We need an AC brushless servo motor for machine-tool feed axes, complete with the toothed pulley that drives the ball screw through a belt. Machine builders will take about 3,000 a year. They want 45 Nm held at standstill, 34 Nm continuously at 2,000 rpm and 125 Nm for acceleration. It runs on a 400 V class drive with a 600 V DC link, in air up to 40 °C, with coolant splashing about: IP65, and no fan, because fans clog. The drive has to know the shaft angle as soon as it is switched on, and the winding temperature. Service people must be able to swap the angle sensor without opening the motor.

It bolts to an IEC FF215 face: 180 mm spigot, four M12 bolts on 215 mm, put in from the motor's side. Some customers fit their own coupling, so the shaft end is DIN 748, 38 k6 x 80, with an M12 centre thread. The belt is HTD 8M on 38 teeth, needs 40 mm between the pulley's rims, and runs about 60 mm in front of the mounting face. It pulls at 2,000 N in steady running, with up to 500 N of thrust on the shaft. Bearings should last 15,000 hours at a mean 1,000 rpm. The pulley mustn't slip or work loose when the axis reverses at full torque, and it has to come off again on site. The customers' cables end in a size 1.5 power plug (M40 x 1.5, three phases and earth) and a 17-pin M23 signal plug.

With the pulley on, keep it within 520 mm long, 215 wide and 280 high, and under 55 kg. It gets craned in, sometimes hanging shaft down from a single sling.

# The design

## What the axis asks of the shaft

I size for 50 Nm at standstill, 38 Nm at 2,000 rpm (8 kW) and 140 Nm peak, to leave margin on torque.

The pulley's pitch radius is 38 × 8 / 2π = 48.4 mm, so 140 Nm means 2.9 kN at the teeth. That exceeds the 2,000 N steady pull. The shaft is therefore checked at 2.9 kN, and bearing life at 2,000 N.

## Fifty newton-metres in a short body

Torque follows bore² × length. A 110 mm bore with a 160 mm core needs 50 / (2π × 0.055² × 0.16) = 16 kPa of air-gap shear, which is reasonable without a fan.

Eight poles at 2,000 rpm give 133 Hz. With 72 turns a phase and about 0.95 T in the gap, a phase generates 4.44 × 133 × 72 × 0.945 × 0.0042 Wb ≈ 168 V. That is 290 V between lines; the 600 V link can supply 424 V. At 21 A the torque is 3 × 168 × 21 / 209 ≈ 50 Nm.

Four magnet rows, stepped 1.25° each, spread over the 5° cogging period of 36 slots and eight poles. The running gap is 0.7 mm.

| Choice | Taken | Alternative, and why it loses |
|---|---|---|
| Rotor proportions | 110 bore × 160 | 90 bore needs 239 mm of core; the motor grows to about 585 mm, over the 520 limit |
| Frame | extruded housing, two cast shields | one cast pot: 1.5° of draft over 254 mm is 6.7 mm of taper a side |
| Bearings | front fixed, rear sliding on a spring | both fixed: when 90 K warmer, aluminium outgrows the shaft by about 0.3 mm over the 279 mm span and loads the balls |
| Pulley fixing | slit taper bush | a key has play, which reversals hammer |
| Encoder fixing | spring arm | rigid screws make its bearings fight the shaft's run-out |

## Holding a steel core in a hot aluminium frame

The core is 0.3 mm larger than its 174 mm bore. Running hot, the housing outgrows it by about 0.14 mm, so it still grips. At 180 °C the housing opens by 160 × 23×10⁻⁶ × 174 = 0.64 mm and drops over the core. The shrunk-in core swells the front register, so that one is turned 0.1 mm small.

## Two sets of screws in the same corners

The M12 mounting bolts and the M8 shield screws share the 215 mm circle. Each corner of the front shield has an open pocket. The M8 head passes through the 14 mm flange hole and seats on a 12 mm ear at the back. The M12 bolt then goes in from the motor's side, with 39 mm between its seat and the M8 head.

## Shaft, bearings and belt pull

The belt acts 59.5 mm in front of the flange face, 87 mm from the front bearing. That bearing carries 2,000 × 366 / 279 = 2.6 kN, plus 500 N of thrust and 300 N of spring load. A 6209 (35.1 kN) sees about 3.0 kN equivalent and lasts 1,600 million turns: 27,000 h at 1,000 rpm.

At the 38 mm step, 2.9 kN × 59.5 mm gives 32 MPa in bending, and 140 Nm gives 13 MPa in shear. The circlip groove sees 30 MPa in bending and 9 MPa in shear; even a notch factor of 3 on both makes only about 100 MPa, where C45 endures roughly 250 MPa.

## A pulley that grips without a key

Eight M6 screws at 10 Nm pull about 67 kN. Through the 1:8 cone, with friction of 0.12, they could hold about 800 Nm. If half is lost in closing the bush, 400 Nm remains, 2.9 times the peak. The cone is self-locking, so two M8 holes jack it out.

## Angle sensing behind a cover

The absolute encoder sits in a well in the rear shield, behind four cover screws and the two of the lifting bow. A flat spring with slender legs holds its body against turning but lets it follow run-out: 9 to 11 N for 0.1 mm.

## Pieces, materials and processes

| Piece | Material | Process, and what it asks |
|---|---|---|
| Housing | 6063-T6 | extruded, sawn, bored, tapped; one section |
| Front and rear shields | A356 | gravity die cast, turned, milled; draft, and stock on seats |
| Stator and rotor cores | M400-50A | 0.5 mm sheet stamped, interlocked, ground |
| Slot liners, wedges | aramid paper | cut and folded; one section |
| Winding | copper | wound, drawn in, impregnated |
| Shaft | C45 | turned, seal track hardened, seats ground |
| Magnets | NdFeB | pressed, sintered, ground, coated; one section |
| Bandage | glass tape in epoxy | wound wet |
| Balancing discs | stainless 304 | laser cut, turned, drilled to balance |
| Retainer, cover, lug | S235, 5052, S355 | laser cut; one thickness |
| Lifting bow | S355 | laser cut from 15 mm plate; feet drilled |
| Torque arm | spring steel 301 | laser cut, flat |
| Power hood | A380 | die cast, machined |
| Signal elbow | zinc | die cast, machined |
| Power mouth, pins | brass | turned, plated |
| Insert, pin carrier | PBT-GF30 V0 | moulded; holes along the pull |
| Pulley | C45 | turned; grooves drilled, tips milled |
| Pulley rims | DC01 | stamped, turned, pressed on, staked |
| Clamp bush | 42CrMo4 | turned, drilled, slit |

The front shield is the hard casting. Metal is about 20 mm thick where pocket walls meet the sides, so each corner needs a riser, and the hub needs chills in line with the ribs. Whether all this suits 3,000 a year isn't shown: tool costs and cycle times are still to be worked out.

Bought: 6209 and 6207 bearings (C3, high-temperature grease), FKM seal and O-rings, wave spring, circlip, encoder rated for 120 °C, temperature sensor, signal insert, snap ring, grommets, washers, warning sign, eye bolt and screws.

## Order of assembly

1. Line, wind, wedge and impregnate the stator; shrink the housing over it.
2. Press a disc on the shaft, shrink on the rotor core, glue the magnets, press on the second disc, bandage, balance.
3. Add retainer, bearings and circlip; fit the front shield, its retainer screws and the seal.
4. Guide the rotor in on a fixture; screw on the front shield, then the rear shield over its wave spring, plugging in the temperature sensor.
5. Fit encoder, sockets and cover, then lug, lifting bow, warning sign, eye bolt and pulley.

## Check against the brief

| Target | Verdict |
|---|---|
| 45 Nm standstill, 34 Nm at 2,000 rpm, 40 °C, no fan | 50 and 38 Nm calculated; to be tested. Losses of about 450 W and a housing at 100 to 112 °C are estimates. Metal that hot burns at a touch, so the frame carries a hot-surface warning sign beside the power plug, and the manual must tell machine builders to keep it out of reach |
| 125 Nm peak | designed for 140; the current it takes must be worked out, then tested, as the teeth already carry about 1.8 T |
| 400 V class drive | 290 V generated at 2,000 rpm, against 424 V; not shown as met until the winding's own drop at rated and peak current is worked out |
| 520 × 215 × 280 mm | met: 506 × 192 × 251.5 over screw heads, lug and lifting bow |
| 55 kg | met: 47.9 kg |
| FF215 face | met except for the spigot's lower limit (−0.014 mm, where j6 allows −0.011) and the bolt holes (14 mm, where the standard has 14.5; M12 bolts still pass); both must be brought to the standard unless the buyer agrees to them |
| Shaft end | met: 38 k6 × 80, M12 |
| Belt | met: 38 teeth, 40 mm between rims, middle at 59.5 mm |
| 15,000 h at 1,000 rpm | met by calculation for rolling life at a steady 2,000 N (27,000 h), acceleration not yet counted; grease life of about 20,000 h to be tested |
| Pulley holds and comes off | met by calculation: 400 Nm or more, against 140; jack holes |
| IP65 | to be tested, with both plugs screwed on; sealing O-rings are squeezed 20 to 28 per cent |
| Angle at switch-on, winding temperature | met: absolute encoder, sensor in the end turns |
| Sensor swap | met: with bow and cover off, the encoder comes out backwards; nothing keys the new one, so the drive needs its pole angle set again |
| Plugs | met: M40 × 1.5 with four pins, M23 with 17 |
| One-sling lift, shaft down | met by calculation: the lug beside the axis is strong enough (470 N × 51 mm on its 43 × 6 mm section gives 93 MPa, under a third of yield; the upper M6 carries about 1.2 kN), but from it the motor would hang about 35° off plumb. So a removable bow on two M6 screws bridges the encoder cover, with its eye in line with the shaft. The centre of gravity lies about 1.5 mm off that line and 250 mm below the eye, which keeps the motor within half a degree of plumb. 470 N in the middle of the 166 mm between the screws gives 54 MPa in the bow's 15 × 12 mm section, under a sixth of yield. Level lifts, on eye bolt and lug, are met too: DIN 580 rates an M8 for at least 95 kg at 45° |

Still open: under full pull at a steady 2,000 rpm the front bearing lasts only about 13,500 h, and acceleration loads the shaft beyond the 2,000 N used for life; at 2.9 kN throughout, it would be about 13,000 h at 1,000 rpm. The buyer must give the duty cycle; if life on it falls short, the front bearing must grow. The rear shield may reach 105 °C, which leaves the encoder 15 K, and its own 1 W uses up part of that; how warm it gets in its closed well is to be worked out and tested before release.

design.py (build123d, millimetres) builds the pieces and their assembly, and ends with product, the parts list, where each made piece names the folder of its shop programs. Its other words: bodies: what moves as one, the first standing still; joins: how the copies of a body hold; joints: a tree, each at 0 in the pose drawn; flexible: thin and springy; order: each copy with the way it comes from, and how far; show: about six seconds of the product at work; stands: false if it is held, hung or bolted down; mounted: what a wall, door or bench holds; part_of: the larger machine; in_place: wound, tied or threaded where it sits; yearly: how many are made in a year; spec: the ratings, loads, sizes and flows of such a product; harnesses: wires and cables with their ends, holds and runs, cut to length; tolerances: datums, sizes and fits that matter, by piece. Part 1 of 2:

FILE: design.py
"""AC brushless servo motor, frame 100: 50 Nm at stall, 2000 rpm, with a timing pulley on a taper clamp."""
from math import cos, hypot, radians, sin, tan

from build123d import *


# Round pieces have Z along the shaft and Y up. A station (_AT) is measured along the shaft from the flange face.
SIDE, BEVEL = 192, 21
HALF = SIDE / 2
CORNER_R = round(hypot(HALF, HALF - BEVEL)) + 1
FRONT_JOINT_AT, REAR_JOINT_AT, BACK_AT = -71, -325, -370
RATED_RPM, RATED_AMPS, STALL_AMPS, PEAK_NM = 2000, 18, 21, 140
DRAFT, EDGE_BREAK = 1.5, 0.4
PITCH = {3: 0.5, 4: 0.7, 5: 0.8, 6: 1, 8: 1.25, 12: 1.75}
CLEAR = {3: 3.4, 4: 4.5, 5: 5.5, 6: 6.6, 8: 9}
TAP_DRILL = {3: 2.5, 4: 3.3, 5: 4.2, 6: 5, 8: 6.8, 12: 10.2}

# Flange: IEC 60072 FF215
FLANGE_T, SPIGOT_D, SPIGOT_H, BOLT_R, BOLT_HOLE = 13, 180, 4, 215 / 2, 14
SPIGOT_LIMITS = [-0.014, 0.014]  # j6, with its lower limit opened by 0.003 for the lathe
EAR_T, POCKET_FILLET, BOLT_FILLET, SHIELD_TAP, BOLT_CHAMFER = 12, 6, 2.5, 21, 0.5
BOLT_SEAT_AT, BOLT_ROOM, SCALLOP_D, SCALLOP_L = -12, 14, 80, 20  # flat seat, and room round each M12 bolt for washer and spanner
DISH_R, DISH_AT, BOSS_R, BOSS_AT, NOSE_R, NOSE_AT = 85.5, -9, 55, -6, 41, -3
EYE_Y, EYE_AT, EYE_TURN, EYE_TAP = -39, -20, -35, 15
RETAINER_R, RETAINER_SEAT_AT, CBORE_D = 47, -9.5, 9.5
WASHER = (5.2, 9, 1)  # DIN 7603, seals a retainer screw
WALL, ROOM_R = 6, 89
REGISTER_D, REGISTER_L, REGISTER_PLAY = 183, 8, 0.1
REGISTER_SWELL = 0.1  # the front register is turned small by what the shrunk-in core swells it
LEAD_IN, LEAD_IN_L = 1, 2  # at the mouth of the rear bearing's seat; half of it for front bearing, seal and stator
RING_D, RING_CORD, RING_GROOVE_W = 180, 2, 2.8

# Bearings and seal: bore, outside, width
FRONT_BEARING, FRONT_BEARING_AT = (45, 85, 19), -37  # 6209, fixed
REAR_BEARING, REAR_BEARING_AT = (35, 72, 17), -315  # 6207, floating
SEAL, SEAL_CONE_L = (40, 55, 7), 2.5  # DIN 3760 AS, and the cone that opens its lips
CLIP_GROOVE_D, CLIP_GROOVE_W, CLIP_T = 42.5, 1.85, 1.75  # DIN 471
RETAINER_D, RETAINER_BORE, RETAINER_T, RETAINER_NIP = 108, 76, 8, 0.25
SPRING_H, SPRING_T, REAR_SEAT_PLAY = 3, 0.8, 0.02
CREEP_GROOVE_D, CREEP_GROOVE_W = 75.4, 2.6  # its O-ring keeps the floating ring from creeping in the warm seat

# Stator: 36 slots, 12 conductors a slot, in star
CORE_AT, CORE_L = -245, 160
STATOR_D, STATOR_BORE, SHRINK, HOUSING_BORE = 174, 110, 0.3, 171  # the hot housing outgrows the core by 0.14
SLOTS, TOOTH_W, SLOT_MOUTH, SLOT_FILLET = 36, 5, 2.5, 1.5
LIP_R, SHOULDER_R, SLOT_R = 56, 56.8, 77
WEDGE_R, WEDGE_END_R, WEDGE_T, WEDGE_BEND = 56.2, 60.2, 0.38, 1  # its legs lap the liner by 3.4
LINER_T, CUFF = 0.25, 3
END_TURN_IN, END_TURN_OUT, END_TURN_GAP, END_TURN_L = 60.5, 81, 4, 28
LEAD_R, SENSOR_TURN, SENSOR_D, SENSOR_L, SENSOR_PROUD = 70, 125, 4, 14, 3

# Rotor: eight poles in four rows, staggered over one 5 degree cogging period
ROTOR_D, ROTOR_BORE, ROTOR_FIT = 100, 50, 0.07
POLES, ROWS, STAGGER = 8, 4, 1.25
MAGNET_T, MAGNET_EDGE, MAGNET_ARC, MAGNET_CROWN, BANDAGE_T = 4, 1.5, 40, 26, 0.3
MAGNET_L = CORE_L / ROWS
DISC_D, DISC_T = 107, 5

# Shaft end: DIN 748 38 k6 x 80, with a DIN 332 M12 centre
END_D, END_L, K_FIT, CENTRE_TAP, CENTRE_D = 38, 80, 0.01, 28, 18
K5, K6 = (0.002, 0.013), (0.002, 0.018)  # ISO 286 limits of the bearing seats and the shaft end
NECK_D, COLLAR_D, COLLAR_L, TAIL_D = 54, 58, 8, 44
STOP_D, STUB_D, STUB_AT, STUB_L, STUB_TAP = 20, 12, -328, 20, 15

# Rear shield and encoder
REAR_L, REAR_WALL = REAR_JOINT_AT - BACK_AT, 5
WELL_R, WELL_AT, PAD_H, ARM_R, ARM_T, ARM_TAP = 43, -323, 6, 35, 0.5, 6.5
WELL_DRAFT = 3  # the halves of the die shut on the well's wall, in the window for the encoder lead
ARM_D, ARM_BORE, ARM_EYE_D, LEG_W, LEG_L = 84, 24, 7, 1.2, 18
ENCODER_D, ENCODER_L, ENCODER_FOOT, ENCODER_R, CABLE_TURN = 58, 34, 1.5, 23, 115
COVER_D, COVER_T, COVER_R, COVER_TAP, COVER_RING_D = 122, 3, 54, 11, 95
FACE_GROOVE_W, FACE_GROOVE_DEPTH = 3, 1.5  # for a 2 mm cord
LUG_Y, LUG_H, LUG_D, LUG_HOLE, LUG_W, LUG_T = 45, 138, 35, 23, 30, 6
LUG_SCREWS, LUG_FLARE_H, LUG_FOOT_W, LUG_TAP = (64, 87), 108, 52, 13  # heights are above the shaft
BOW_R, BOW_FOOT, BOW_T = 83, 8, 15  # its M6 screws, half the length of a foot, and its plate
BOW_GAP, BOW_H, BOW_EYE, BOW_TOP = 6, 18, 30.5, 49  # measured backwards from the rear shield
SIGN_AT, SIGN_Y = -150, 50  # beside the power plug, where a hand reaches

# Power socket: size 1.5, M40 x 1.5
HOOD_AT, HOOD_L, HOOD_BASE_W, HOOD_BASE_T, HOOD_W, HOOD_AXIS = -268, 90, 82, 8, 50, 26
HOOD_SCREWS, HOOD_TAP, HOOD_EDGE, HOOD_SINK_D = (76, 67), 10, 1.5, 9.4
HOOD_WALL, HOOD_REAR, HOOD_FRONT, HOOD_THROAT_D = 4, 6, 9, 33
HOOD_BOSS_D, HOOD_BOSS_L, HOOD_NICHE_H = 47, 15, 11  # the boss that takes the mouth, cored out underneath
LEAD_HOLE_AT, LEAD_HOLE_D, EARTH_AT = -295, 15, -260
GROMMET_L, POWER_GRIP_D, SIGNAL_GRIP_D = 11, 6.8, 4
TERMINAL_T, SPRING_WASHER = 0.8, (5.3, 10, 0.5)  # the earth lead's ring and its DIN 137 washer
MOUTH_D, MOUTH_L, MOUTH_BORE, MOUTH_COLLAR_D, MOUTH_COLLAR_L = 40, 19, 35, 43, 3
MOUTH_SEAT_L, MOUTH_SEAT_PITCH = 9, 1  # M40 x 1 into the hood
MOUTH_RING, GLAND_D, GLAND_L = (38, 1.5), 40.4, 2.5  # O-ring under the collar, and its bore in the hood
INSERT_SKIRT, INSERT_FLOOR, INSERT_PLAY, NOTCH_D = 5.5, 2.5, 0.2, 4
CARRIER_D, CARRIER_T, SLEEVE_D, TOWER_H = 38.5, 2, 6.4, 3  # sleeves and towers give 11 of creepage between pins
GATE_D, GATE_POCKET_D, GATE_POCKET_DEPTH = 2, 4, 0.8  # the insert's gate, and the room for its vestige in the carrier
PIN_R, PIN_D, PIN_L = 6.5, 3.6, 18
EARTH_LEAD = 2  # the earth pin makes first and breaks last
PIN_COLLAR_D, PIN_COLLAR_L, PIN_CUP_D, PIN_TAIL_D, PIN_TAIL_L = 5, 1.5, 3, 4, 8.5

# Signal socket: M23 x 1
ELBOW_AT, ELBOW_Y, ELBOW_BASE, ELBOW_BASE_T, ELBOW_W, ELBOW_H = -356, -39, 26, 3, 23, 32
ELBOW_AXIS, ELBOW_REACH, ELBOW_THREAD, ELBOW_THREAD_L, ELBOW_NECK = 19.5, 33, 23, 10, 24
ELBOW_SCREWS, ELBOW_TAP, ELBOW_SPOT_D, FLUTE_IN, FLUTE_OUT, FLUTE_R = 20, 8.5, 6.2, 6.2, 15, 4
ELBOW_BORE, ELBOW_HOLE_L, ELBOW_SEAT_D, ELBOW_SEAT_AT = 14, 24, 19, 18
SIGNAL_INSERT_L, SIGNAL_PIN_L, SNAP_GROOVE_D, SNAP_GROOVE_W = 5, 6, 20, 1.1
KEY_W, KEY_R = 2.4, 8  # coding key: it turns the plug into place 4 before the pins meet it
ELBOW_RING, ELBOW_GROOVE = (17, 1.5), (2.1, 1.15)  # bore and cord; width and depth

# Pulley: 38 teeth for an HTD 8M belt, 40 between the rims
TEETH, BELT_PITCH, GROOVE_DEPTH, GROOVE_R, TIP_R = 38, 8, 3.4, 2.65, 0.8
TIP_D = TEETH * BELT_PITCH / radians(180) - 1.37
GROOVE_AT = TIP_D / 2 - GROOVE_DEPTH + GROOVE_R
PULLEY_AT, HUB_D, HUB_L, WAIST_D, WAIST_L, BELT_W = 4.5, 88, 24, 80, 7.5, 40
RIM_D, RIM_T, RIM_BORE, RIM_FIT = 102, 3, 88.3, 0.06
STAKE = 0.5  # the lip that is rolled over each rim
TEETH_FROM = HUB_L + WAIST_L + STAKE + RIM_T
PULLEY_L = TEETH_FROM + BELT_W + RIM_T + STAKE
CLAMP_D, CLAMP_R, CLAMP_SCREWS, CLAMP_TURN = 81.5, 34.5, 8, 10
CLAMP_T, CLAMP_GAP, CLAMP_TAP = 12, 2, 14
CONE_D, CONE_L, CONE_TAPER, CONE_FIT, SLIT_W = 51, 40, 1 / 8, 0.04, 1.5

DOWN = (Align.CENTER, Align.CENTER, Align.MAX)
UP = (Align.CENTER, Align.CENTER, Align.MIN)


def polar(r, angle):
    return r * cos(radians(angle)), r * sin(radians(angle))


def circle_of(r, count, start=0):
    return [polar(r, start + 360 * k / count) for k in range(count)]


def corners_of(length, width):
    return [(a * length / 2, b * width / 2) for a, b in ((1, 1), (-1, 1), (-1, -1), (1, -1))]


def mirrored(points):
    """An outline that is symmetric about X, from its upper half."""
    return [(x, -y, *r) for x, y, *r in points] + points[::-1]


def outline(points, plane=Plane.XY):
    """A face through the points; a third number rounds that corner."""
    face = Face(Wire.make_polygon([p[:2] for p in points]))
    for x, y, *radius in points:
        if radius:
            face = face.fillet_2d(radius[0], [face.vertices().sort_by_distance((x, y, 0))[0]])
    return plane * face


def section(points):
    """Half the section of a round piece, as (radius, z)."""
    return outline(points, Plane.XZ)


def drilled(d, depth):
    Cylinder(d / 2, depth, align=DOWN, mode=Mode.SUBTRACT)


def tapped(size, depth):
    drilled(size, depth)
    drilled(TAP_DRILL[size], depth + 2.5 * PITCH[size])


def broken(d):
    """Breaks the edge of a hole's mouth."""
    Cone(0, d / 2 + EDGE_BREAK, d / 2 + EDGE_BREAK, align=DOWN, mode=Mode.SUBTRACT)


def facing_back(z):
    return Plane((0, 0, z), x_dir=(1, 0, 0), z_dir=(0, 0, -1)).location


def on_top(across, z):
    return Plane((across, HALF, z), x_dir=(0, 0, 1), z_dir=(0, 1, 0)).location


BODY = [(HALF, HALF - BEVEL), (HALF - BEVEL, HALF), (BEVEL - HALF, HALF), (-HALF, HALF - BEVEL),
        (-HALF, BEVEL - HALF), (BEVEL - HALF, -HALF), (HALF - BEVEL, -HALF), (HALF, BEVEL - HALF)]
VOID = [(90.5, 33, 2), (90.5, 68, 2), (73, 59.5, 2)]
VOIDS = [[(a * p[i], b * p[1 - i], p[2]) for p in VOID] for a in (1, -1) for b in (1, -1) for i in (0, 1)]
HOUSING_L = FRONT_JOINT_AT - REAR_JOINT_AT


# ---------------------------------------------------------------- frame

STATOR_SEAT = [((STATOR_D + LEAD_IN) / 2, HOUSING_L + REGISTER_L), (STATOR_D / 2, HOUSING_L + REGISTER_L - LEAD_IN_L / 2), (STATOR_D / 2, CORE_AT - REAR_JOINT_AT)]


def housing_spigot(play):
    register, root, groove = (REGISTER_D - play) / 2, RING_D / 2, (REGISTER_L - RING_GROOVE_W) / 2
    return [(HOUSING_BORE / 2, 0), (register, 0), (register, groove), (root, groove), (root, groove + RING_GROOVE_W),
            (register, groove + RING_GROOVE_W), (register, REGISTER_L - 0.5), (register - 0.5, REGISTER_L), (HOUSING_BORE / 2, REGISTER_L)]


def make_housing():
    """Extrusion with a register at each end; z = 0 is the rear joint."""
    with BuildPart() as housing:
        with BuildSketch():
            add(outline(BODY))
            Circle(HOUSING_BORE / 2, mode=Mode.SUBTRACT)
            add([outline(void) for void in VOIDS], mode=Mode.SUBTRACT)
        extrude(amount=HOUSING_L)
        revolve(section([(r, -z) for r, z in housing_spigot(REGISTER_PLAY)]))
        revolve(section([(r, HOUSING_L + z) for r, z in housing_spigot(REGISTER_PLAY + REGISTER_SWELL)]))
        revolve(section([(0, STATOR_SEAT[0][1]), *STATOR_SEAT, (0, STATOR_SEAT[-1][1])]), mode=Mode.SUBTRACT)
        with Locations(Pos(0, 0, HOUSING_L), facing_back(0)), PolarLocations(BOLT_R, 4, 45):
            tapped(8, SHIELD_TAP)
        with Locations(on_top(0, HOOD_AT - REAR_JOINT_AT)), Locations(*corners_of(*HOOD_SCREWS)):
            tapped(4, HOOD_TAP)
        with Locations(on_top(0, LEAD_HOLE_AT - REAR_JOINT_AT)):
            drilled(LEAD_HOLE_D, 20)
        with Locations(on_top(0, EARTH_AT - REAR_JOINT_AT)):
            drilled(5, 20)
    return housing.part


HUB_END_AT = FRONT_BEARING_AT + RETAINER_NIP
POCKET_AT = FRONT_JOINT_AT + EAR_T


def front_shield_body():
    """The front shield before its seats and holes; z = 0 is the flange face."""
    lean, floor, hub = tan(radians(DRAFT)), DISH_AT - WALL, FRONT_BEARING[1] / 2 + WALL
    pocket = [(HALF, -FLANGE_T - 0.5, BOLT_FILLET), (HALF + 30, -FLANGE_T + 0.2), (HALF + 30, POCKET_AT), (HALF, POCKET_AT + 0.7, POCKET_FILLET)]
    with BuildPart() as shield:
        extrude(outline(BODY), FRONT_JOINT_AT)
        with PolarLocations(0, 4, 45):
            add(Solid.extrude(outline(pocket, Plane.XZ.offset(-HALF)), (0, -SIDE, 0)), mode=Mode.SUBTRACT)
        with Locations(on_top(EYE_Y, EYE_AT)):
            Cone(11.5, 11, 14, align=DOWN)
        Cylinder(SPIGOT_D / 2, SPIGOT_H, align=UP)
        chamfer(shield.edges().group_by(Axis.Z)[-1], 0.5)
        revolve(section([(0, SPIGOT_H), (DISH_R, SPIGOT_H), (DISH_R - 0.7, DISH_AT, 1.5), (BOSS_R, DISH_AT, 2), (BOSS_R - 3, BOSS_AT, 2),
                         (NOSE_R + 0.3, BOSS_AT, 0.8), (NOSE_R, NOSE_AT, 0.8), (0, NOSE_AT)]), mode=Mode.SUBTRACT)
        revolve(section([(0, FRONT_JOINT_AT), (ROOM_R, FRONT_JOINT_AT), (ROOM_R + (FRONT_JOINT_AT - floor) * lean, floor, 3),
                         (hub + 0.6, floor, 3), (hub, HUB_END_AT), (0, HUB_END_AT)]), mode=Mode.SUBTRACT)
        with BuildSketch(Plane.XY.offset(floor + 1)) as bosses:
            with PolarLocations(RETAINER_R, 4, 45):
                Circle(6.5)
        extrude(bosses.sketch, HUB_END_AT - floor - 1, taper=DRAFT)
        with BuildSketch(Plane.XY.offset(floor + 1)) as ribs:
            with PolarLocations((hub + ROOM_R) / 2, 4):
                Rectangle(ROOM_R - hub + 6, 5)
            with Locations((EYE_Y, HALF - 15)):
                SlotOverall(20, 16, rotation=90)
        extrude(ribs.sketch, -15, taper=DRAFT)
        with Locations((0, 0, BOSS_AT)), PolarLocations(RETAINER_R + 0.5, 4):
            drilled(7, 0.3)  # ejector pads
    return shield.part


def register_bore(z, way):
    return [(0, z), (REGISTER_D / 2 + 0.7, z), (REGISTER_D / 2, z + way * 1.5), (REGISTER_D / 2, z + way * (REGISTER_L + 0.5)), (0, z + way * (REGISTER_L + 0.5))]


SEAT_AT = FRONT_BEARING_AT + FRONT_BEARING[2]
SEAL_AT = NOSE_AT - SEAL[2] - 0.5
RELIEF_R, RELIEF_AT, THROAT_R = 38, -13, 23
BEARING_SEAT = [(FRONT_BEARING[1] / 2 + LEAD_IN / 2, HUB_END_AT), (FRONT_BEARING[1] / 2, HUB_END_AT + LEAD_IN_L / 2), (FRONT_BEARING[1] / 2, SEAT_AT),
                (RELIEF_R, SEAT_AT), (RELIEF_R, RELIEF_AT), (THROAT_R, RELIEF_AT)]
SEAL_SEAT = [(SEAL[1] / 2 + LEAD_IN / 2, NOSE_AT), (SEAL[1] / 2, NOSE_AT - LEAD_IN_L / 2), (SEAL[1] / 2, SEAL_AT)]
SCALLOP_R = BOLT_R - BOLT_ROOM + SCALLOP_D / 2


def make_front_shield():
    with BuildPart() as shield:
        add(front_shield_body())
        flange, spigot = shield.faces().filter_by(Plane.XY).sort_by(Axis.Z)[-2:]
        chamfer(flange.outer_wire().edges() + spigot.inner_wires()[0].edges(), EDGE_BREAK)
        revolve(section(register_bore(FRONT_JOINT_AT, 1)), mode=Mode.SUBTRACT)
        revolve(section([(0, HUB_END_AT), *BEARING_SEAT, (THROAT_R, SEAL_AT), *SEAL_SEAT[::-1], (0, NOSE_AT)]), mode=Mode.SUBTRACT)
        with Locations((0, 0, BOLT_SEAT_AT)), PolarLocations(SCALLOP_R, 4, 45):
            drilled(SCALLOP_D, SCALLOP_L)
        chamfer(shield.edges().filter_by(GeomType.LINE).filter_by_position(Axis.Z, BOLT_SEAT_AT - 0.01, BOLT_SEAT_AT + 0.01), EDGE_BREAK)
        with PolarLocations(BOLT_R, 4, 45):
            drilled(BOLT_HOLE, -POCKET_AT)  # also faces the seat of the shield screw
            drilled(CLEAR[8], -FRONT_JOINT_AT)
            Cone(0, BOLT_HOLE / 2 + BOLT_CHAMFER, BOLT_HOLE / 2 + BOLT_CHAMFER, align=DOWN, mode=Mode.SUBTRACT)
        with PolarLocations(RETAINER_R, 4, 45):
            drilled(CBORE_D, -RETAINER_SEAT_AT)
            drilled(CLEAR[5], -FRONT_BEARING_AT)
        with Locations(on_top(EYE_Y, EYE_AT)):
            tapped(8, EYE_TAP)
    return shield.part


WELL_Z = WELL_AT - REAR_JOINT_AT
SPRING_Z = REAR_BEARING_AT - SPRING_H - REAR_JOINT_AT
REAR_HUB_Z = REAR_BEARING_AT + REAR_BEARING[2] + 2 - REAR_JOINT_AT
WELL_FLARE = (WELL_Z + REAR_L) * tan(radians(WELL_DRAFT))
WELL = [(0, WELL_Z), (WELL_R, WELL_Z), (WELL_R + WELL_FLARE, -REAR_L), (0, -REAR_L)]
REAR_THROAT_D = 30
COVER_GROOVE_D = COVER_RING_D + RING_CORD
REAR_SEAT_R, CREEP_RING_AT = (REAR_BEARING[1] + REAR_SEAT_PLAY) / 2, REAR_BEARING_AT + REAR_BEARING[2] / 2
REAR_SEAT = [(REAR_SEAT_R + LEAD_IN, REAR_HUB_Z), (REAR_SEAT_R, REAR_HUB_Z - LEAD_IN_L), (REAR_SEAT_R, SPRING_Z), (REAR_THROAT_D / 2, SPRING_Z)]


def rear_shield_body():
    """The rear shield before its seats and holes."""
    floor, hub = REAR_WALL - REAR_L, REAR_BEARING[1] / 2 + 5
    with BuildPart() as shield:
        extrude(outline(BODY), -REAR_L)
        fillet(shield.edges().group_by(Axis.Z)[0], 3)
        revolve(section([(0, 0), (ROOM_R, 0), (ROOM_R - 1.2, floor, 2), (0, floor)]), mode=Mode.SUBTRACT)
        revolve(section([(0, REAR_HUB_Z), (hub, REAR_HUB_Z), (hub + 0.6, SPRING_Z), (WELL_R + REAR_WALL, SPRING_Z, 2), (WELL_R + REAR_WALL + WELL_FLARE, floor, 2),
                         (WELL_R + 10, floor), (WELL_R + 10, floor - 1), (0, floor - 1)]))
        with BuildSketch(Plane.XY.offset(floor - 1)) as ribs:
            with PolarLocations((WELL_R + ROOM_R) / 2 + 2, 4):
                Rectangle(ROOM_R - WELL_R + 2, 5)
        extrude(ribs.sketch, 26, taper=DRAFT)
        with BuildSketch(Plane.XY.offset(floor - 1)) as bosses:
            with PolarLocations(COVER_R, 4, 45):
                Circle(6)
                Rectangle(COVER_R - WELL_R - 2, 12, align=(Align.MAX, Align.CENTER))
            with Locations((LUG_Y, sum(LUG_SCREWS) / 2)):
                SlotCenterToCenter(LUG_SCREWS[1] - LUG_SCREWS[0], 14, rotation=90)
            with Locations((0, BOW_R), (0, -BOW_R)):
                Circle(7)
        extrude(bosses.sketch, 15, taper=DRAFT)
        revolve(section(WELL), mode=Mode.SUBTRACT)
        with BuildSketch(Plane.XY.offset(WELL_Z + 1)) as pads:
            with PolarLocations(ARM_R, 2):
                Circle(5.5)
                Rectangle(WELL_R - ARM_R + 3, 11, align=(Align.MIN, Align.CENTER))
        extrude(pads.sketch, -PAD_H - 1, taper=DRAFT)
        with BuildSketch(Plane.XY.offset(SPRING_Z)) as notch:  # lets the encoder lead out of its well
            with PolarLocations(WELL_R + 5, 1, CABLE_TURN):
                Rectangle(12.4, 19)
        extrude(notch.sketch, floor - SPRING_Z, taper=1, mode=Mode.SUBTRACT)
        with BuildSketch(Plane.XY.offset(-REAR_L)) as pockets:
            with PolarLocations(0, 4, 45):
                add(outline(mirrored([(BOLT_R - 12, 19, 3), (BOLT_R + 3, 19, 3), (BOLT_R + 9, 13, 3)])))
        extrude(pockets.sketch, REAR_L - EAR_T, taper=DRAFT, mode=Mode.SUBTRACT)
    return shield.part


def make_rear_shield():
    with BuildPart() as shield:
        add(rear_shield_body())
        chamfer([e for w in shield.faces().sort_by(Axis.Z)[0].inner_wires() for e in w.edges()], EDGE_BREAK)
        revolve(section([(ROOM_R - 5, z) if r == 0 else (r, z) for r, z in register_bore(0, -1)]), mode=Mode.SUBTRACT)
        revolve(section([(0, REAR_HUB_Z), *REAR_SEAT, (REAR_THROAT_D / 2, WELL_Z), (0, WELL_Z)]), mode=Mode.SUBTRACT)
        with Locations((0, 0, CREEP_RING_AT - REAR_JOINT_AT)):
            Cylinder(CREEP_GROOVE_D / 2, CREEP_GROOVE_W, mode=Mode.SUBTRACT)
        with PolarLocations(BOLT_R, 4, 45):
            drilled(CLEAR[8], EAR_T)
        with Locations((0, 0, -REAR_L)):
            add(tube(COVER_GROOVE_D - FACE_GROOVE_W, COVER_GROOVE_D + FACE_GROOVE_W, FACE_GROOVE_DEPTH), mode=Mode.SUBTRACT)
        with Locations(facing_back(-REAR_L)):
            with PolarLocations(COVER_R, 4, 45):
                tapped(4, COVER_TAP)
            with Locations(*[(LUG_Y, -h) for h in LUG_SCREWS], (0, BOW_R), (0, -BOW_R)):
                tapped(6, LUG_TAP)
        with Locations(facing_back(WELL_Z - PAD_H)), PolarLocations(ARM_R, 2):
            tapped(3, ARM_TAP)
        with Locations(on_top(ELBOW_Y, ELBOW_AT - REAR_JOINT_AT)):
            drilled(LEAD_HOLE_D, ELBOW_HOLE_L)
            with Locations(*corners_of(ELBOW_SCREWS, ELBOW_SCREWS)):
                tapped(3, ELBOW_TAP)
    return shield.part


def ring_plate(outside, bore, thick, hole, hole_r):
    with BuildPart() as plate:
        with BuildSketch():
            Circle(outside / 2)
            if bore:
                Circle(bore / 2, mode=Mode.SUBTRACT)
            with PolarLocations(hole_r, 4, 45):
                Circle(hole / 2, mode=Mode.SUBTRACT)
        extrude(amount=thick)
    return plate.part


def make_retainer():
    return ring_plate(RETAINER_D, RETAINER_BORE, RETAINER_T, 5, RETAINER_R)


def make_cover():
    return ring_plate(COVER_D, 0, COVER_T, CLEAR[4], COVER_R)


def make_lug():
    """The origin is the middle of the eye; the foot is widest at the upper screw, where a sling bends it most."""
    low, high = (h - LUG_H for h in LUG_SCREWS)
    side = [(LUG_W / 2, 0), (LUG_W / 2, LUG_FLARE_H - LUG_H, 30), (LUG_FOOT_W / 2, high, 8), (9, low - 9, 8)]
    with BuildPart() as lug:
        with BuildSketch() as plate:
            Circle(LUG_D / 2)
            add(outline([(-x, *rest) for x, *rest in side] + side[::-1]))
            fillet(plate.vertices().filter_by_position(Axis.Y, -LUG_D / 2, -1), 30)
            Circle(LUG_HOLE / 2, mode=Mode.SUBTRACT)
            with Locations((0, low), (0, high)):
                Circle(CLEAR[6] / 2, mode=Mode.SUBTRACT)
        extrude(amount=LUG_T)
    return lug.part


def make_bow():
    """Bridges the encoder cover, with its eye in line with the shaft; x = 0 bears on the rear shield."""
    near, far = BOW_R - BOW_FOOT, BOW_R + BOW_FOOT
    side = [(BOW_GAP, near, 3), (0, near), (0, far), (BOW_H, far, 3), (BOW_H, 26, 8), (BOW_TOP, 15, 10)]
    with BuildPart() as bow:
        extrude(outline(mirrored(side)), BOW_T, dir=(0, 0, 1))
        with Locations((BOW_EYE, 0, BOW_T)):
            drilled(LUG_HOLE, BOW_T)
        with Locations(Plane((BOW_H, 0, BOW_T / 2), x_dir=(0, 1, 0), z_dir=(1, 0, 0)).location), Locations((BOW_R, 0), (-BOW_R, 0)):
            drilled(CLEAR[6], BOW_H)
    return bow.part


def leg_window(inward, outward):
    """Frees one screw's eye from the torque arm, but for a slender leg along Y."""
    leg = LEG_W / 2
    return outline([(-inward, -inward, 1.5), (outward, -inward, 1.5), (outward, LEG_L, 1.5), (leg, LEG_L, 1), (leg, 0), (-leg, 0), (-leg, LEG_L, 1), (-inward, LEG_L, 1.5)])


def make_torque_arm():
    """Two legs to the shield and two, square to them, to the encoder: stiff against turning, 9 N for 0.1 across the shaft"""
    with BuildPart() as arm:
        with BuildSketch():
            Circle(ARM_D / 2)
            Circle(ARM_BORE / 2, mode=Mode.SUBTRACT)
            for r, turn, window in ((ARM_R, 0, leg_window(6.5, 12)), (ENCODER_R, 90, leg_window(5, 5))):
                with PolarLocations(r, 2, turn):
                    add(window, mode=Mode.SUBTRACT)
                    Circle(ARM_EYE_D / 2)
                    Circle(CLEAR[3] / 2, mode=Mode.SUBTRACT)
        extrude(amount=ARM_T)
    return arm.part


# ---------------------------------------------------------------- stator

def flank(r, inset=0):
    """A point on the side of a slot, between teeth of even width."""
    half = radians(180 / SLOTS)
    return r, r * tan(half) - (TOOTH_W / 2 + inset) / cos(half)


def slot_room(inset, *mouth):
    return outline(mirrored([*mouth, (*flank(SLOT_R - inset, inset), SLOT_FILLET - inset)]))


WEDGE_INSIDE = [(*flank(WEDGE_R + WEDGE_T, LINER_T + WEDGE_T), WEDGE_BEND - WEDGE_T), flank(WEDGE_END_R, LINER_T + WEDGE_T), flank(WEDGE_END_R, LINER_T)]
WEDGE = mirrored([*WEDGE_INSIDE, (*flank(WEDGE_R, LINER_T), WEDGE_BEND)])


def make_stator_core():
    slot = mirrored([(STATOR_BORE / 2 - 1, SLOT_MOUTH / 2), (LIP_R, SLOT_MOUTH / 2), flank(SHOULDER_R), (*flank(SLOT_R), SLOT_FILLET)])
    with BuildPart() as core:
        with BuildSketch():
            Circle((STATOR_D + SHRINK) / 2)
            Circle(STATOR_BORE / 2, mode=Mode.SUBTRACT)
            with PolarLocations(0, SLOTS):
                add(outline(slot), mode=Mode.SUBTRACT)
        extrude(amount=CORE_L)
    return core.part


def make_slot_liner():
    with BuildPart() as liner:
        with BuildSketch():
            add(slot_room(0, flank(SHOULDER_R)))
            add(slot_room(LINER_T, flank(SHOULDER_R, LINER_T)), mode=Mode.SUBTRACT)
        extrude(amount=CORE_L + 2 * CUFF)
    return liner.part


def make_slot_wedge():
    """A channel that caps the wires, inside the legs of the liner."""
    with BuildPart() as wedge:
        extrude(outline(WEDGE), CORE_L + 2 * CUFF, dir=(0, 0, 1))
    return wedge.part


WINDING_BACK = -END_TURN_GAP - END_TURN_L


def make_winding():
    """z = 0 is the core's rear face. Coils, phase barriers and star point are drawn as the room that they fill"""
    with BuildPart() as winding:
        with BuildSketch(Plane.XY.offset(-END_TURN_GAP)):
            with PolarLocations(0, SLOTS):
                add(slot_room(LINER_T, *WEDGE_INSIDE))
        extrude(amount=CORE_L + 2 * END_TURN_GAP)
        for near, far in ((-END_TURN_GAP, WINDING_BACK), (CORE_L + END_TURN_GAP, CORE_L - WINDING_BACK)):
            revolve(section([(END_TURN_IN, near), (END_TURN_OUT, near, 3), (END_TURN_OUT, far, 7), (END_TURN_IN, far, 7)]))
        with Locations(Pos(*polar(LEAD_R, SENSOR_TURN), WINDING_BACK + SENSOR_L - SENSOR_PROUD)):
            drilled(SENSOR_D + 0.1, SENSOR_L)
    return winding.part


# ---------------------------------------------------------------- rotor

SHAFT_BACK_AT, COLLAR_AT = STUB_AT - STUB_L, CORE_AT + CORE_L + DISC_T
# diameter and station of each step's rear end, from the drive end
SHAFT_STEPS = [(END_D + K_FIT, 0), (SEAL[0], RELIEF_AT), (FRONT_BEARING[0] + K_FIT, FRONT_BEARING_AT), (NECK_D, COLLAR_AT + COLLAR_L), (COLLAR_D, COLLAR_AT),
               (ROTOR_BORE + ROTOR_FIT, CORE_AT - DISC_T - 1), (TAIL_D, REAR_BEARING_AT + REAR_BEARING[2]), (REAR_BEARING[0] + K_FIT, REAR_BEARING_AT - 1.5),
               (STOP_D, STUB_AT), (STUB_D - 0.02, SHAFT_BACK_AT)]
SHAFT_CHAMFER, STUB_CENTRE_D = 1, 7


def shaft_profile(steps=SHAFT_STEPS):
    """(radius, station) from end to end, with a chamfer on each outer corner and a cone up to the seal's track."""
    points, c = [], SHAFT_CHAMFER
    for (before, start), (d, end), (after, _) in zip([(0, END_L), *steps], steps, [*steps[1:], (0, 0)]):
        if start == 0:
            points += [(d / 2, -SEAL_CONE_L)]
        else:
            points += [(d / 2 - c, start), (d / 2, start - c)] if before < d else [(d / 2, start)]
        points += [(d / 2, end + c), (d / 2 - c, end)] if after < d else [(d / 2, end)]
    return points


def make_shaft():
    with BuildPart() as shaft:
        revolve(section([(0, END_L), *shaft_profile(), (0, SHAFT_BACK_AT)]))
        with Locations((0, 0, SEAT_AT)):
            add(tube(CLIP_GROOVE_D, NECK_D, CLIP_GROOVE_W), mode=Mode.SUBTRACT)
        for place, size, depth, mouth in ((Pos(0, 0, END_L), 12, CENTRE_TAP, CENTRE_D), (facing_back(SHAFT_BACK_AT), 5, STUB_TAP, STUB_CENTRE_D)):
            with Locations(place):
                tapped(size, depth)
                Cone(0, mouth / 2, mouth / 2 / tan(radians(30)), align=DOWN, mode=Mode.SUBTRACT)
    return shaft.part


def tube(bore, outside, length):
    return Solid.revolve(section([(bore / 2, 0), (outside / 2, 0), (outside / 2, length), (bore / 2, length)]), 360, Axis.Z)


def make_rotor_core():
    with BuildPart() as core:
        with BuildSketch():
            Circle(ROTOR_D / 2)
            Circle(ROTOR_BORE / 2, mode=Mode.SUBTRACT)
            with PolarLocations(36, POLES):
                Circle(6, mode=Mode.SUBTRACT)  # less inertia, under the middle of each pole
        extrude(amount=CORE_L)
    return core.part


def make_magnet(stock=0):
    """An arc with thinned edges; north and south alternate round the rotor"""
    seat, top, edge, crown = ROTOR_D / 2 - stock, ROTOR_D / 2 + MAGNET_T + stock, MAGNET_ARC / 2, MAGNET_CROWN / 2
    with BuildPart() as magnet:
        with BuildSketch():
            with BuildLine():
                CenterArc((0, 0), seat, -edge, MAGNET_ARC)
                CenterArc((0, 0), top, -crown, MAGNET_CROWN)
                for side in (1, -1):
                    Polyline(polar(seat, side * edge), polar(ROTOR_D / 2 + MAGNET_EDGE, side * edge), polar(top, side * crown))
            make_face()
        extrude(amount=MAGNET_L)
    return magnet.part


def make_balancing_disc():
    """Backs the ends of the magnets, and is drilled to balance the rotor"""
    return make_plain_ring(ROTOR_BORE, DISC_D, DISC_T)


def make_bandage():
    with BuildPart() as bandage:
        add(tube(ROTOR_D + 2 * MAGNET_T, ROTOR_D + 2 * (MAGNET_T + BANDAGE_T), CORE_L))
    return bandage.part


# ---------------------------------------------------------------- pulley

RECESS_Z = PULLEY_L - CLAMP_T - CLAMP_GAP
RIM_SEAT_R = (RIM_BORE + RIM_FIT) / 2
PULLEY_OUTSIDE = [(HUB_D / 2 - 1, 0), (HUB_D / 2, 1), (HUB_D / 2, HUB_L), (WAIST_D / 2, HUB_L), (WAIST_D / 2, HUB_L + WAIST_L), (RIM_SEAT_R, HUB_L + WAIST_L),
                  (RIM_SEAT_R, TEETH_FROM), (TIP_D / 2, TEETH_FROM), (TIP_D / 2, TEETH_FROM + BELT_W), (RIM_SEAT_R, TEETH_FROM + BELT_W), (RIM_SEAT_R, PULLEY_L)]
PULLEY_INSIDE = [(CLAMP_D / 2 + 0.25, PULLEY_L), (CLAMP_D / 2 + 0.25, RECESS_Z), ((CONE_D - CLAMP_GAP * CONE_TAPER) / 2, RECESS_Z),
                 ((CONE_D - (CONE_L + 3) * CONE_TAPER) / 2, PULLEY_L - CLAMP_T - CONE_L - 3), (END_D / 2 + 0.5, PULLEY_L - CLAMP_T - CONE_L - 3), (END_D / 2 + 0.5, 0)]


def pulley_teeth():
    """HTD 8M: round grooves between rounded tips."""
    with BuildSketch() as teeth:
        Circle(TIP_D / 2)
        with PolarLocations(GROOVE_AT, TEETH):
            Circle(GROOVE_R, mode=Mode.SUBTRACT)
        fillet(teeth.vertices(), TIP_R)
    return teeth.sketch


def pulley_blank():
    """The pulley before its rims are staked."""
    with BuildPart() as pulley:
        revolve(section(PULLEY_OUTSIDE + PULLEY_INSIDE))
        with BuildSketch(Plane.XY.offset(TEETH_FROM)):
            Circle(RIM_D / 2)
            add(pulley_teeth(), mode=Mode.SUBTRACT)
        extrude(amount=BELT_W, mode=Mode.SUBTRACT)
        with Locations((0, 0, RECESS_Z)), PolarLocations(CLAMP_R, CLAMP_SCREWS):
            tapped(6, CLAMP_TAP)
    return pulley.part


def make_pulley():
    with BuildPart() as pulley:
        add(pulley_blank())
        with Locations((0, 0, HUB_L + WAIST_L), (0, 0, PULLEY_L - STAKE)):
            add(tube(RIM_BORE - 1, RIM_BORE + 2 * STAKE, STAKE))
    return pulley.part


RIM_FLARE = 0.6


def make_rim():
    """z = 0 is the outer face; the belt side is flared."""
    with BuildPart() as rim:
        revolve(section([(RIM_BORE / 2, 0), (RIM_D / 2, 0), (RIM_D / 2, RIM_T - RIM_FLARE), (TIP_D / 2, RIM_T), (RIM_BORE / 2, RIM_T)]))
    return rim.part


JACK_TURN, SLIT_L, BUSH_RELIEF_R, BUSH_RELIEF_L = 2.5 * 360 / CLAMP_SCREWS, CONE_L - 3, END_D / 2 + 0.5, CLAMP_T + 6
BUSH_OUTSIDE = [((CONE_D + CONE_FIT - CONE_L * CONE_TAPER) / 2, -CONE_L), ((CONE_D + CONE_FIT) / 2, 0), (CLAMP_D / 2, 0),
                (CLAMP_D / 2, CLAMP_T - EDGE_BREAK), (CLAMP_D / 2 - EDGE_BREAK, CLAMP_T)]
BUSH_INSIDE = [(BUSH_RELIEF_R + EDGE_BREAK, CLAMP_T), (BUSH_RELIEF_R, CLAMP_T - EDGE_BREAK), (BUSH_RELIEF_R, CLAMP_T - BUSH_RELIEF_L),
               (END_D / 2, CLAMP_T - BUSH_RELIEF_L), (END_D / 2, -CONE_L)]


def make_clamp_bush():
    """Eight screws draw the slit cone into the pulley and shut it on the shaft; z = 0 is the back of its flange."""
    with BuildPart() as bush:
        revolve(section(BUSH_OUTSIDE + BUSH_INSIDE))
        with Locations((0, 0, CLAMP_T)):
            with PolarLocations(CLAMP_R, CLAMP_SCREWS):
                drilled(CLEAR[6], CLAMP_T)
            with PolarLocations(CLAMP_R, 2, JACK_TURN):
                drilled(8, CLAMP_T)  # M8, to jack the cone out
                broken(8)
        with Locations((0, 0, -CONE_L)), PolarLocations(0, 2, angular_range=180):
            Box(CONE_D + 2, SLIT_W, SLIT_L, align=UP, mode=Mode.SUBTRACT)
    return bush.part


# ---------------------------------------------------------------- sockets

def arch(half):
    """The hood's section: drafted walls under a round back."""
    lean = radians(DRAFT)
    y, top = half * cos(lean), HOOD_AXIS + half * sin(lean)
    foot = y + top * tan(lean)
    with BuildSketch() as face:
        with BuildLine():
            Polyline((y, top), (foot, 0), (-foot, 0), (-y, top))
            ThreePointArc((-y, top), (0, HOOD_AXIS + half), (y, top))
        make_face()
    return face.sketch


def drafted_block(length, width, height, x=0):
    return Solid.extrude_taper(outline(corners_of(length, width), Plane((x, 0, 0))), (0, 0, height), DRAFT)


HOOD_ROOM_L, HOOD_ROOM_X = HOOD_L - HOOD_REAR - HOOD_FRONT, (HOOD_REAR - HOOD_FRONT) / 2
HOOD_TOP = HOOD_AXIS + HOOD_W / 2


def hood_room(wall=HOOD_WALL):
    with BuildPart() as room:
        extrude(Plane.YZ * arch(HOOD_W / 2 - wall), HOOD_L, both=True)
        add(drafted_block(HOOD_L - HOOD_REAR - HOOD_BOSS_L, HOOD_BASE_W, HOOD_TOP + 5, (HOOD_REAR - HOOD_BOSS_L) / 2), mode=Mode.INTERSECT)
        fillet([e for e in room.edges() if abs(e.center().X) > HOOD_L / 4 and e.center().Z > 1], 1)
        with BuildPart():
            add(drafted_block(HOOD_BOSS_L, HOOD_W - 2 * wall, HOOD_NICHE_H, (HOOD_L - HOOD_BOSS_L) / 2 - HOOD_FRONT))
            with Locations((0, 0, HOOD_AXIS)):
                Cylinder(HOOD_BOSS_D / 2, HOOD_L, rotation=(0, 90, 0), mode=Mode.SUBTRACT)
    return room.part


def hood_body():
    """The power hood before its bore and holes; it stands on z = 0 and faces +X."""
    with BuildPart() as hood:
        with BuildSketch(Plane.YZ) as profile:
            add(arch(HOOD_W / 2))
            Trapezoid(HOOD_BASE_W, HOOD_BASE_T, 90 - DRAFT, align=(Align.CENTER, Align.MIN))
            fillet(profile.vertices().group_by(Axis.Y)[1].sort_by(Axis.X)[1:3], HOOD_EDGE)
        extrude(amount=HOOD_L, both=True)
        add(drafted_block(HOOD_L, HOOD_BASE_W + 5, HOOD_TOP + 5), mode=Mode.INTERSECT)
        fillet([e for e in hood.edges() if abs(e.center().X) > HOOD_L / 3 and e.center().Z > 1], HOOD_EDGE)
        with BuildSketch(Plane.XY.offset(HOOD_BASE_T + 2)):  # label flats
            with Locations((-HOOD_L / 2 + 23, HOOD_W / 2 + 3.5), (-HOOD_L / 2 + 23, -HOOD_W / 2 - 3.5)):
                Rectangle(27, 10)
        extrude(amount=HOOD_TOP, taper=-DRAFT, mode=Mode.SUBTRACT)
        add(hood_room(), mode=Mode.SUBTRACT)
    return hood.part


MOUTH_X = HOOD_L / 2 - 1.5
TRACK_L, TRACK_W, TRACK_R = HOOD_ROOM_L + 6, 49, 4  # middle line of the O-ring's groove


def hood_track(grow=0):
    return outline([(x + HOOD_ROOM_X, y, TRACK_R + grow) for x, y in corners_of(TRACK_L + 2 * grow, TRACK_W + 2 * grow)])


HOOD_MOUTH = Plane((MOUTH_X, 0, HOOD_AXIS), z_dir=(1, 0, 0))
INSERT_Z = -MOUTH_SEAT_L - INSERT_PLAY / 2
CARRIER_Z = INSERT_Z - CARRIER_T
HOOD_GLAND = [(MOUTH_COLLAR_D / 2 + 0.5, 2), (MOUTH_COLLAR_D / 2 + 0.5, 0), (GLAND_D / 2 + 0.3, 0), (GLAND_D / 2, -0.6), (GLAND_D / 2, -GLAND_L)]
HOOD_FLOOR = [(HOOD_THROAT_D / 2, CARRIER_Z), (HOOD_THROAT_D / 2, -HOOD_BOSS_L - 1)]  # takes the push of the plug


def make_hood():
    thread = [(MOUTH_D / 2, -GLAND_L), (MOUTH_D / 2, INSERT_Z), (GLAND_D / 2, INSERT_Z), (GLAND_D / 2, CARRIER_Z)]  # with its relief
    with BuildPart() as hood:
        add(hood_body())
        add(HOOD_MOUTH * Solid.revolve(section([(0, 2), *HOOD_GLAND, *thread, *HOOD_FLOOR, (0, -HOOD_BOSS_L - 1)]), 360, Axis.Z), mode=Mode.SUBTRACT)
        with Locations(Plane((MOUTH_X, 0, HOOD_AXIS - HOOD_THROAT_D / 2), z_dir=(1, 0, 0)).location):
            drilled(NOTCH_D, HOOD_BOSS_L + 1)  # keys the pin carrier
        extrude(hood_track(FACE_GROOVE_W / 2) - hood_track(-FACE_GROOVE_W / 2), FACE_GROOVE_DEPTH, dir=(0, 0, 1), mode=Mode.SUBTRACT)
        with Locations((0, 0, HOOD_BASE_T)), Locations(*corners_of(*HOOD_SCREWS)):
            drilled(CLEAR[4], HOOD_BASE_T)
            Cone(0, HOOD_SINK_D / 2, HOOD_SINK_D / 2, align=DOWN, mode=Mode.SUBTRACT)
    return hood.part


MOUTH_RELIEF_D, MOUTH_RELIEF_L = 37.6, 3
MOUTH_OUTSIDE = [(MOUTH_D / 2 - 0.7, -MOUTH_SEAT_L), (MOUTH_D / 2, 0.7 - MOUTH_SEAT_L), (MOUTH_D / 2, -GLAND_L), (MOUTH_RING[0] / 2, -GLAND_L), (MOUTH_RING[0] / 2, 0),
                 (MOUTH_COLLAR_D / 2, 0), (MOUTH_COLLAR_D / 2, MOUTH_COLLAR_L), (MOUTH_RELIEF_D / 2, MOUTH_COLLAR_L), (MOUTH_RELIEF_D / 2, MOUTH_COLLAR_L + MOUTH_RELIEF_L),
                 (MOUTH_D / 2, MOUTH_COLLAR_L + MOUTH_RELIEF_L), (MOUTH_D / 2, MOUTH_L - 1), (MOUTH_D / 2 - 1, MOUTH_L)]
MOUTH_LIP_D, MOUTH_LIP_L = 33, 1.5
MOUTH_INSIDE = [(MOUTH_LIP_D / 2, MOUTH_L), (MOUTH_LIP_D / 2, MOUTH_L - MOUTH_LIP_L), (MOUTH_BORE / 2, MOUTH_L - MOUTH_LIP_L), (MOUTH_BORE / 2, -MOUTH_SEAT_L)]


def make_mouth():
    """Screwed into the hood, and takes the plug's M40 x 1.5 nut; z = 0 bears on the hood."""
    with BuildPart() as mouth:
        revolve(section(MOUTH_OUTSIDE + MOUTH_INSIDE))
    return mouth.part


INSERT_L = MOUTH_L - MOUTH_LIP_L - INSERT_Z - INSERT_PLAY
PEG = (0, -HOOD_THROAT_D / 2)


def make_power_insert():
    """A keyed cup, held by the mouth's lip; its floor holds the pins' collars against the pull of the plug. z = 0 is its back."""
    r, floor = (MOUTH_BORE - INSERT_PLAY) / 2, INSERT_SKIRT + INSERT_FLOOR
    with BuildPart() as insert:
        revolve(section([(r - 1.8, 0), (r, 0), (r - 0.25, INSERT_L), (r - 1.5, INSERT_L), (r - 2, floor, 0.8), (0, floor), (0, INSERT_SKIRT), (r - 2, INSERT_SKIRT, 0.8)]))
        with BuildSketch(Plane.XY.offset(floor - 1)):  # coding ribs
            with PolarLocations(r - 2.4, 1, -90):
                Rectangle(3, 3)
            with PolarLocations(r - 1.9, 2, -20, 2 * -140):
                Rectangle(2, 2)
        extrude(amount=INSERT_L - floor - 1, taper=0.5)
        with BuildSketch(Plane.XY.offset(INSERT_SKIRT)):  # barriers between the collars
            Rectangle(26, 1.8, rotation=45)
            Rectangle(26, 1.8, rotation=-45)
        extrude(amount=1 - INSERT_SKIRT, taper=1)
        Cone(GATE_D / 2, GATE_D / 2 + 0.1, 1, align=UP)  # carries the gate, where the barriers cross
        with Locations((0, 0, floor + TOWER_H)), PolarLocations(PIN_R, 4):
            Cone(SLEEVE_D / 2, SLEEVE_D / 2 - 0.1, TOWER_H, align=DOWN)
            drilled(PIN_D + 0.1, INSERT_FLOOR + TOWER_H)
        with Locations(PEG):
            Box(NOTCH_D - INSERT_PLAY, NOTCH_D, 2.5, align=UP, mode=Mode.SUBTRACT)
    return insert.part


PIN_BACK, PIN_NOSE = -PIN_COLLAR_L - PIN_TAIL_L, 1.2
PIN_OUTSIDE = [(PIN_TAIL_D / 2, PIN_BACK), (PIN_TAIL_D / 2, -PIN_COLLAR_L), (PIN_COLLAR_D / 2, -PIN_COLLAR_L), (PIN_COLLAR_D / 2, 0), (PIN_D / 2, 0)]


def make_pin_carrier():
    """Backs the pins' collars, and keys the insert to the hood; z = 0 bears on the hood"""
    front, back = CARRIER_T + INSERT_SKIRT - PIN_COLLAR_L - INSERT_PLAY / 2, CARRIER_T + INSERT_SKIRT + PIN_BACK - 1
    with BuildPart() as carrier:
        Cylinder(CARRIER_D / 2, CARRIER_T, align=UP)
        with PolarLocations(PIN_R, 4):
            Cone(SLEEVE_D / 2, SLEEVE_D / 2 - 0.15, front, align=UP)
            Cone(SLEEVE_D / 2 - 0.1, SLEEVE_D / 2, -back, align=DOWN)
        with Locations((0, 0, front)), PolarLocations(PIN_R, 4):
            drilled(PIN_TAIL_D + INSERT_PLAY, front - back)
        with Locations(PEG):
            Cylinder(NOTCH_D / 2 - INSERT_PLAY, 2, align=DOWN)
        with Locations((0, 0, CARRIER_T)):
            drilled(GATE_POCKET_D, GATE_POCKET_DEPTH)
        with Locations((0, PEG[1] + 0.5, CARRIER_T)):
            Box(NOTCH_D - 2 * INSERT_PLAY, 2, 2, align=UP)
    return carrier.part


def make_power_pin(length=PIN_L):
    """Soldered to its lead before it is laid between carrier and insert; z = 0 is the front of its collar."""
    with BuildPart() as pin:
        revolve(section([(0, PIN_BACK), *PIN_OUTSIDE, (PIN_D / 2, length, PIN_NOSE), (0, length)]))
        with Locations(facing_back(PIN_BACK)):
            drilled(PIN_CUP_D, PIN_TAIL_L - 1)
    return pin.part


def make_earth_pin():
    return make_power_pin(PIN_L + EARTH_LEAD)


ELBOW_MOUTH = Plane((0, 0, ELBOW_AXIS), x_dir=(1, 0, 0), z_dir=(0, 1, 0))
THREAD_FROM, SNAP_AT = ELBOW_REACH - ELBOW_THREAD_L, ELBOW_SEAT_AT + SIGNAL_INSERT_L + 0.1

ELBOW_OUTSIDE = [(ELBOW_THREAD / 2 - 0.8, THREAD_FROM - 2), (ELBOW_THREAD / 2 - 0.8, THREAD_FROM),
                 (ELBOW_THREAD / 2, THREAD_FROM), (ELBOW_THREAD / 2, ELBOW_REACH - 0.7), (ELBOW_THREAD / 2 - 0.7, ELBOW_REACH)]
ELBOW_SHAFT = [(0, 0), (ELBOW_BORE / 2, 0), (ELBOW_BORE / 2 - 0.7, ELBOW_H - 3.5, 1.5), (0, ELBOW_H - 3.5)]


def parted_block(width, height, crown=0.2):
    """A square block with draft to both sides of x = 0."""
    half = width / 2
    side = [(0, -half - crown, 0), (0, half + crown, 0), (0, half + crown, height + crown), (0, -half - crown, height + crown)]
    ends = [[(x, -half, 0), (x, half, 0), (x, half, height), (x, -half, height)] for x in (-half, half)]
    return Solid.make_loft([Wire.make_polygon(points) for points in (ends[0], side, ends[1])], ruled=True)


def elbow_body():
    """The signal elbow before its thread, seat and holes; it stands on z = 0, faces +Y and is parted along x = 0."""
    half = ELBOW_W / 2
    flute = [(FLUTE_IN, FLUTE_IN + 0.3, FLUTE_R), (half + 3, FLUTE_IN), (half + 3, FLUTE_OUT + 0.3), (FLUTE_IN, FLUTE_OUT, FLUTE_R)]
    with BuildPart() as elbow:
        add(parted_block(ELBOW_W, ELBOW_H))
        with Locations(ELBOW_MOUTH.location * Pos(0, 0, half - 1)):
            Cylinder(ELBOW_NECK / 2, THREAD_FROM - half - 1, align=UP)
        for a, b in corners_of(2, 2):
            extrude(outline([(a * x, b * y, *r) for x, y, *r in flute]), ELBOW_H + 1, dir=(0, 0, 1), mode=Mode.SUBTRACT)
        add(parted_block(ELBOW_BASE, ELBOW_BASE_T + 0.1))
        fillet([e for e in elbow.edges().filter_by(Axis.Z) if abs(e.center().X) > half + 1], 2.5)
        revolve(section(ELBOW_SHAFT), mode=Mode.SUBTRACT)
        add(tube(ELBOW_RING[0], ELBOW_RING[0] + 2 * ELBOW_GROOVE[0], ELBOW_GROOVE[1]), mode=Mode.SUBTRACT)
        with BuildSketch(ELBOW_MOUTH.offset(ELBOW_SEAT_AT)):
            SlotOverall(15, 9, rotation=90)
        extrude(amount=-ELBOW_SEAT_AT, taper=1, mode=Mode.SUBTRACT)
    return elbow.part


def elbow_socket():
    """The room for insert and plug, cast to size with the key along its top"""
    length, seat = ELBOW_REACH + 1 - ELBOW_SEAT_AT, ELBOW_SEAT_D / 2
    with BuildPart() as room:
        revolve(section([(0, -2), (KEY_R - 0.4, -2), (KEY_R - 0.3, 0), (seat, 0), (seat + length * tan(radians(1)), length), (0, length)]))
        with BuildSketch():
            with Locations((0, -KEY_R)):
                Rectangle(KEY_W, 4, align=(Align.CENTER, Align.MAX))
        extrude(amount=length, taper=1, mode=Mode.SUBTRACT)
    return ELBOW_MOUTH.offset(ELBOW_SEAT_AT) * room.part


def make_elbow():
    with BuildPart() as elbow:
        add(elbow_body())
        add(ELBOW_MOUTH * Solid.revolve(section([(0, THREAD_FROM - 2), *ELBOW_OUTSIDE, (0, ELBOW_REACH)]), 360, Axis.Z))
        add(elbow_socket(), mode=Mode.SUBTRACT)
        with Locations(ELBOW_MOUTH.location * Pos(0, 0, SNAP_AT)):
            Cylinder(SNAP_GROOVE_D / 2, SNAP_GROOVE_W, align=UP, mode=Mode.SUBTRACT)
        with Locations((0, 0, ELBOW_BASE_T)), Locations(*corners_of(ELBOW_SCREWS, ELBOW_SCREWS)):
            drilled(CLEAR[3], ELBOW_BASE_T)
            Cylinder(ELBOW_SPOT_D / 2, 1, align=UP, mode=Mode.SUBTRACT)
    return elbow.part


# ---------------------------------------------------------------- bought parts

def hex_socket(across, depth, z):
    with BuildPart() as socket:
        with BuildSketch(Plane.XY.offset(z)):
            RegularPolygon(across / 2, 6, major_radius=False)
        extrude(amount=-depth)
    return socket.part
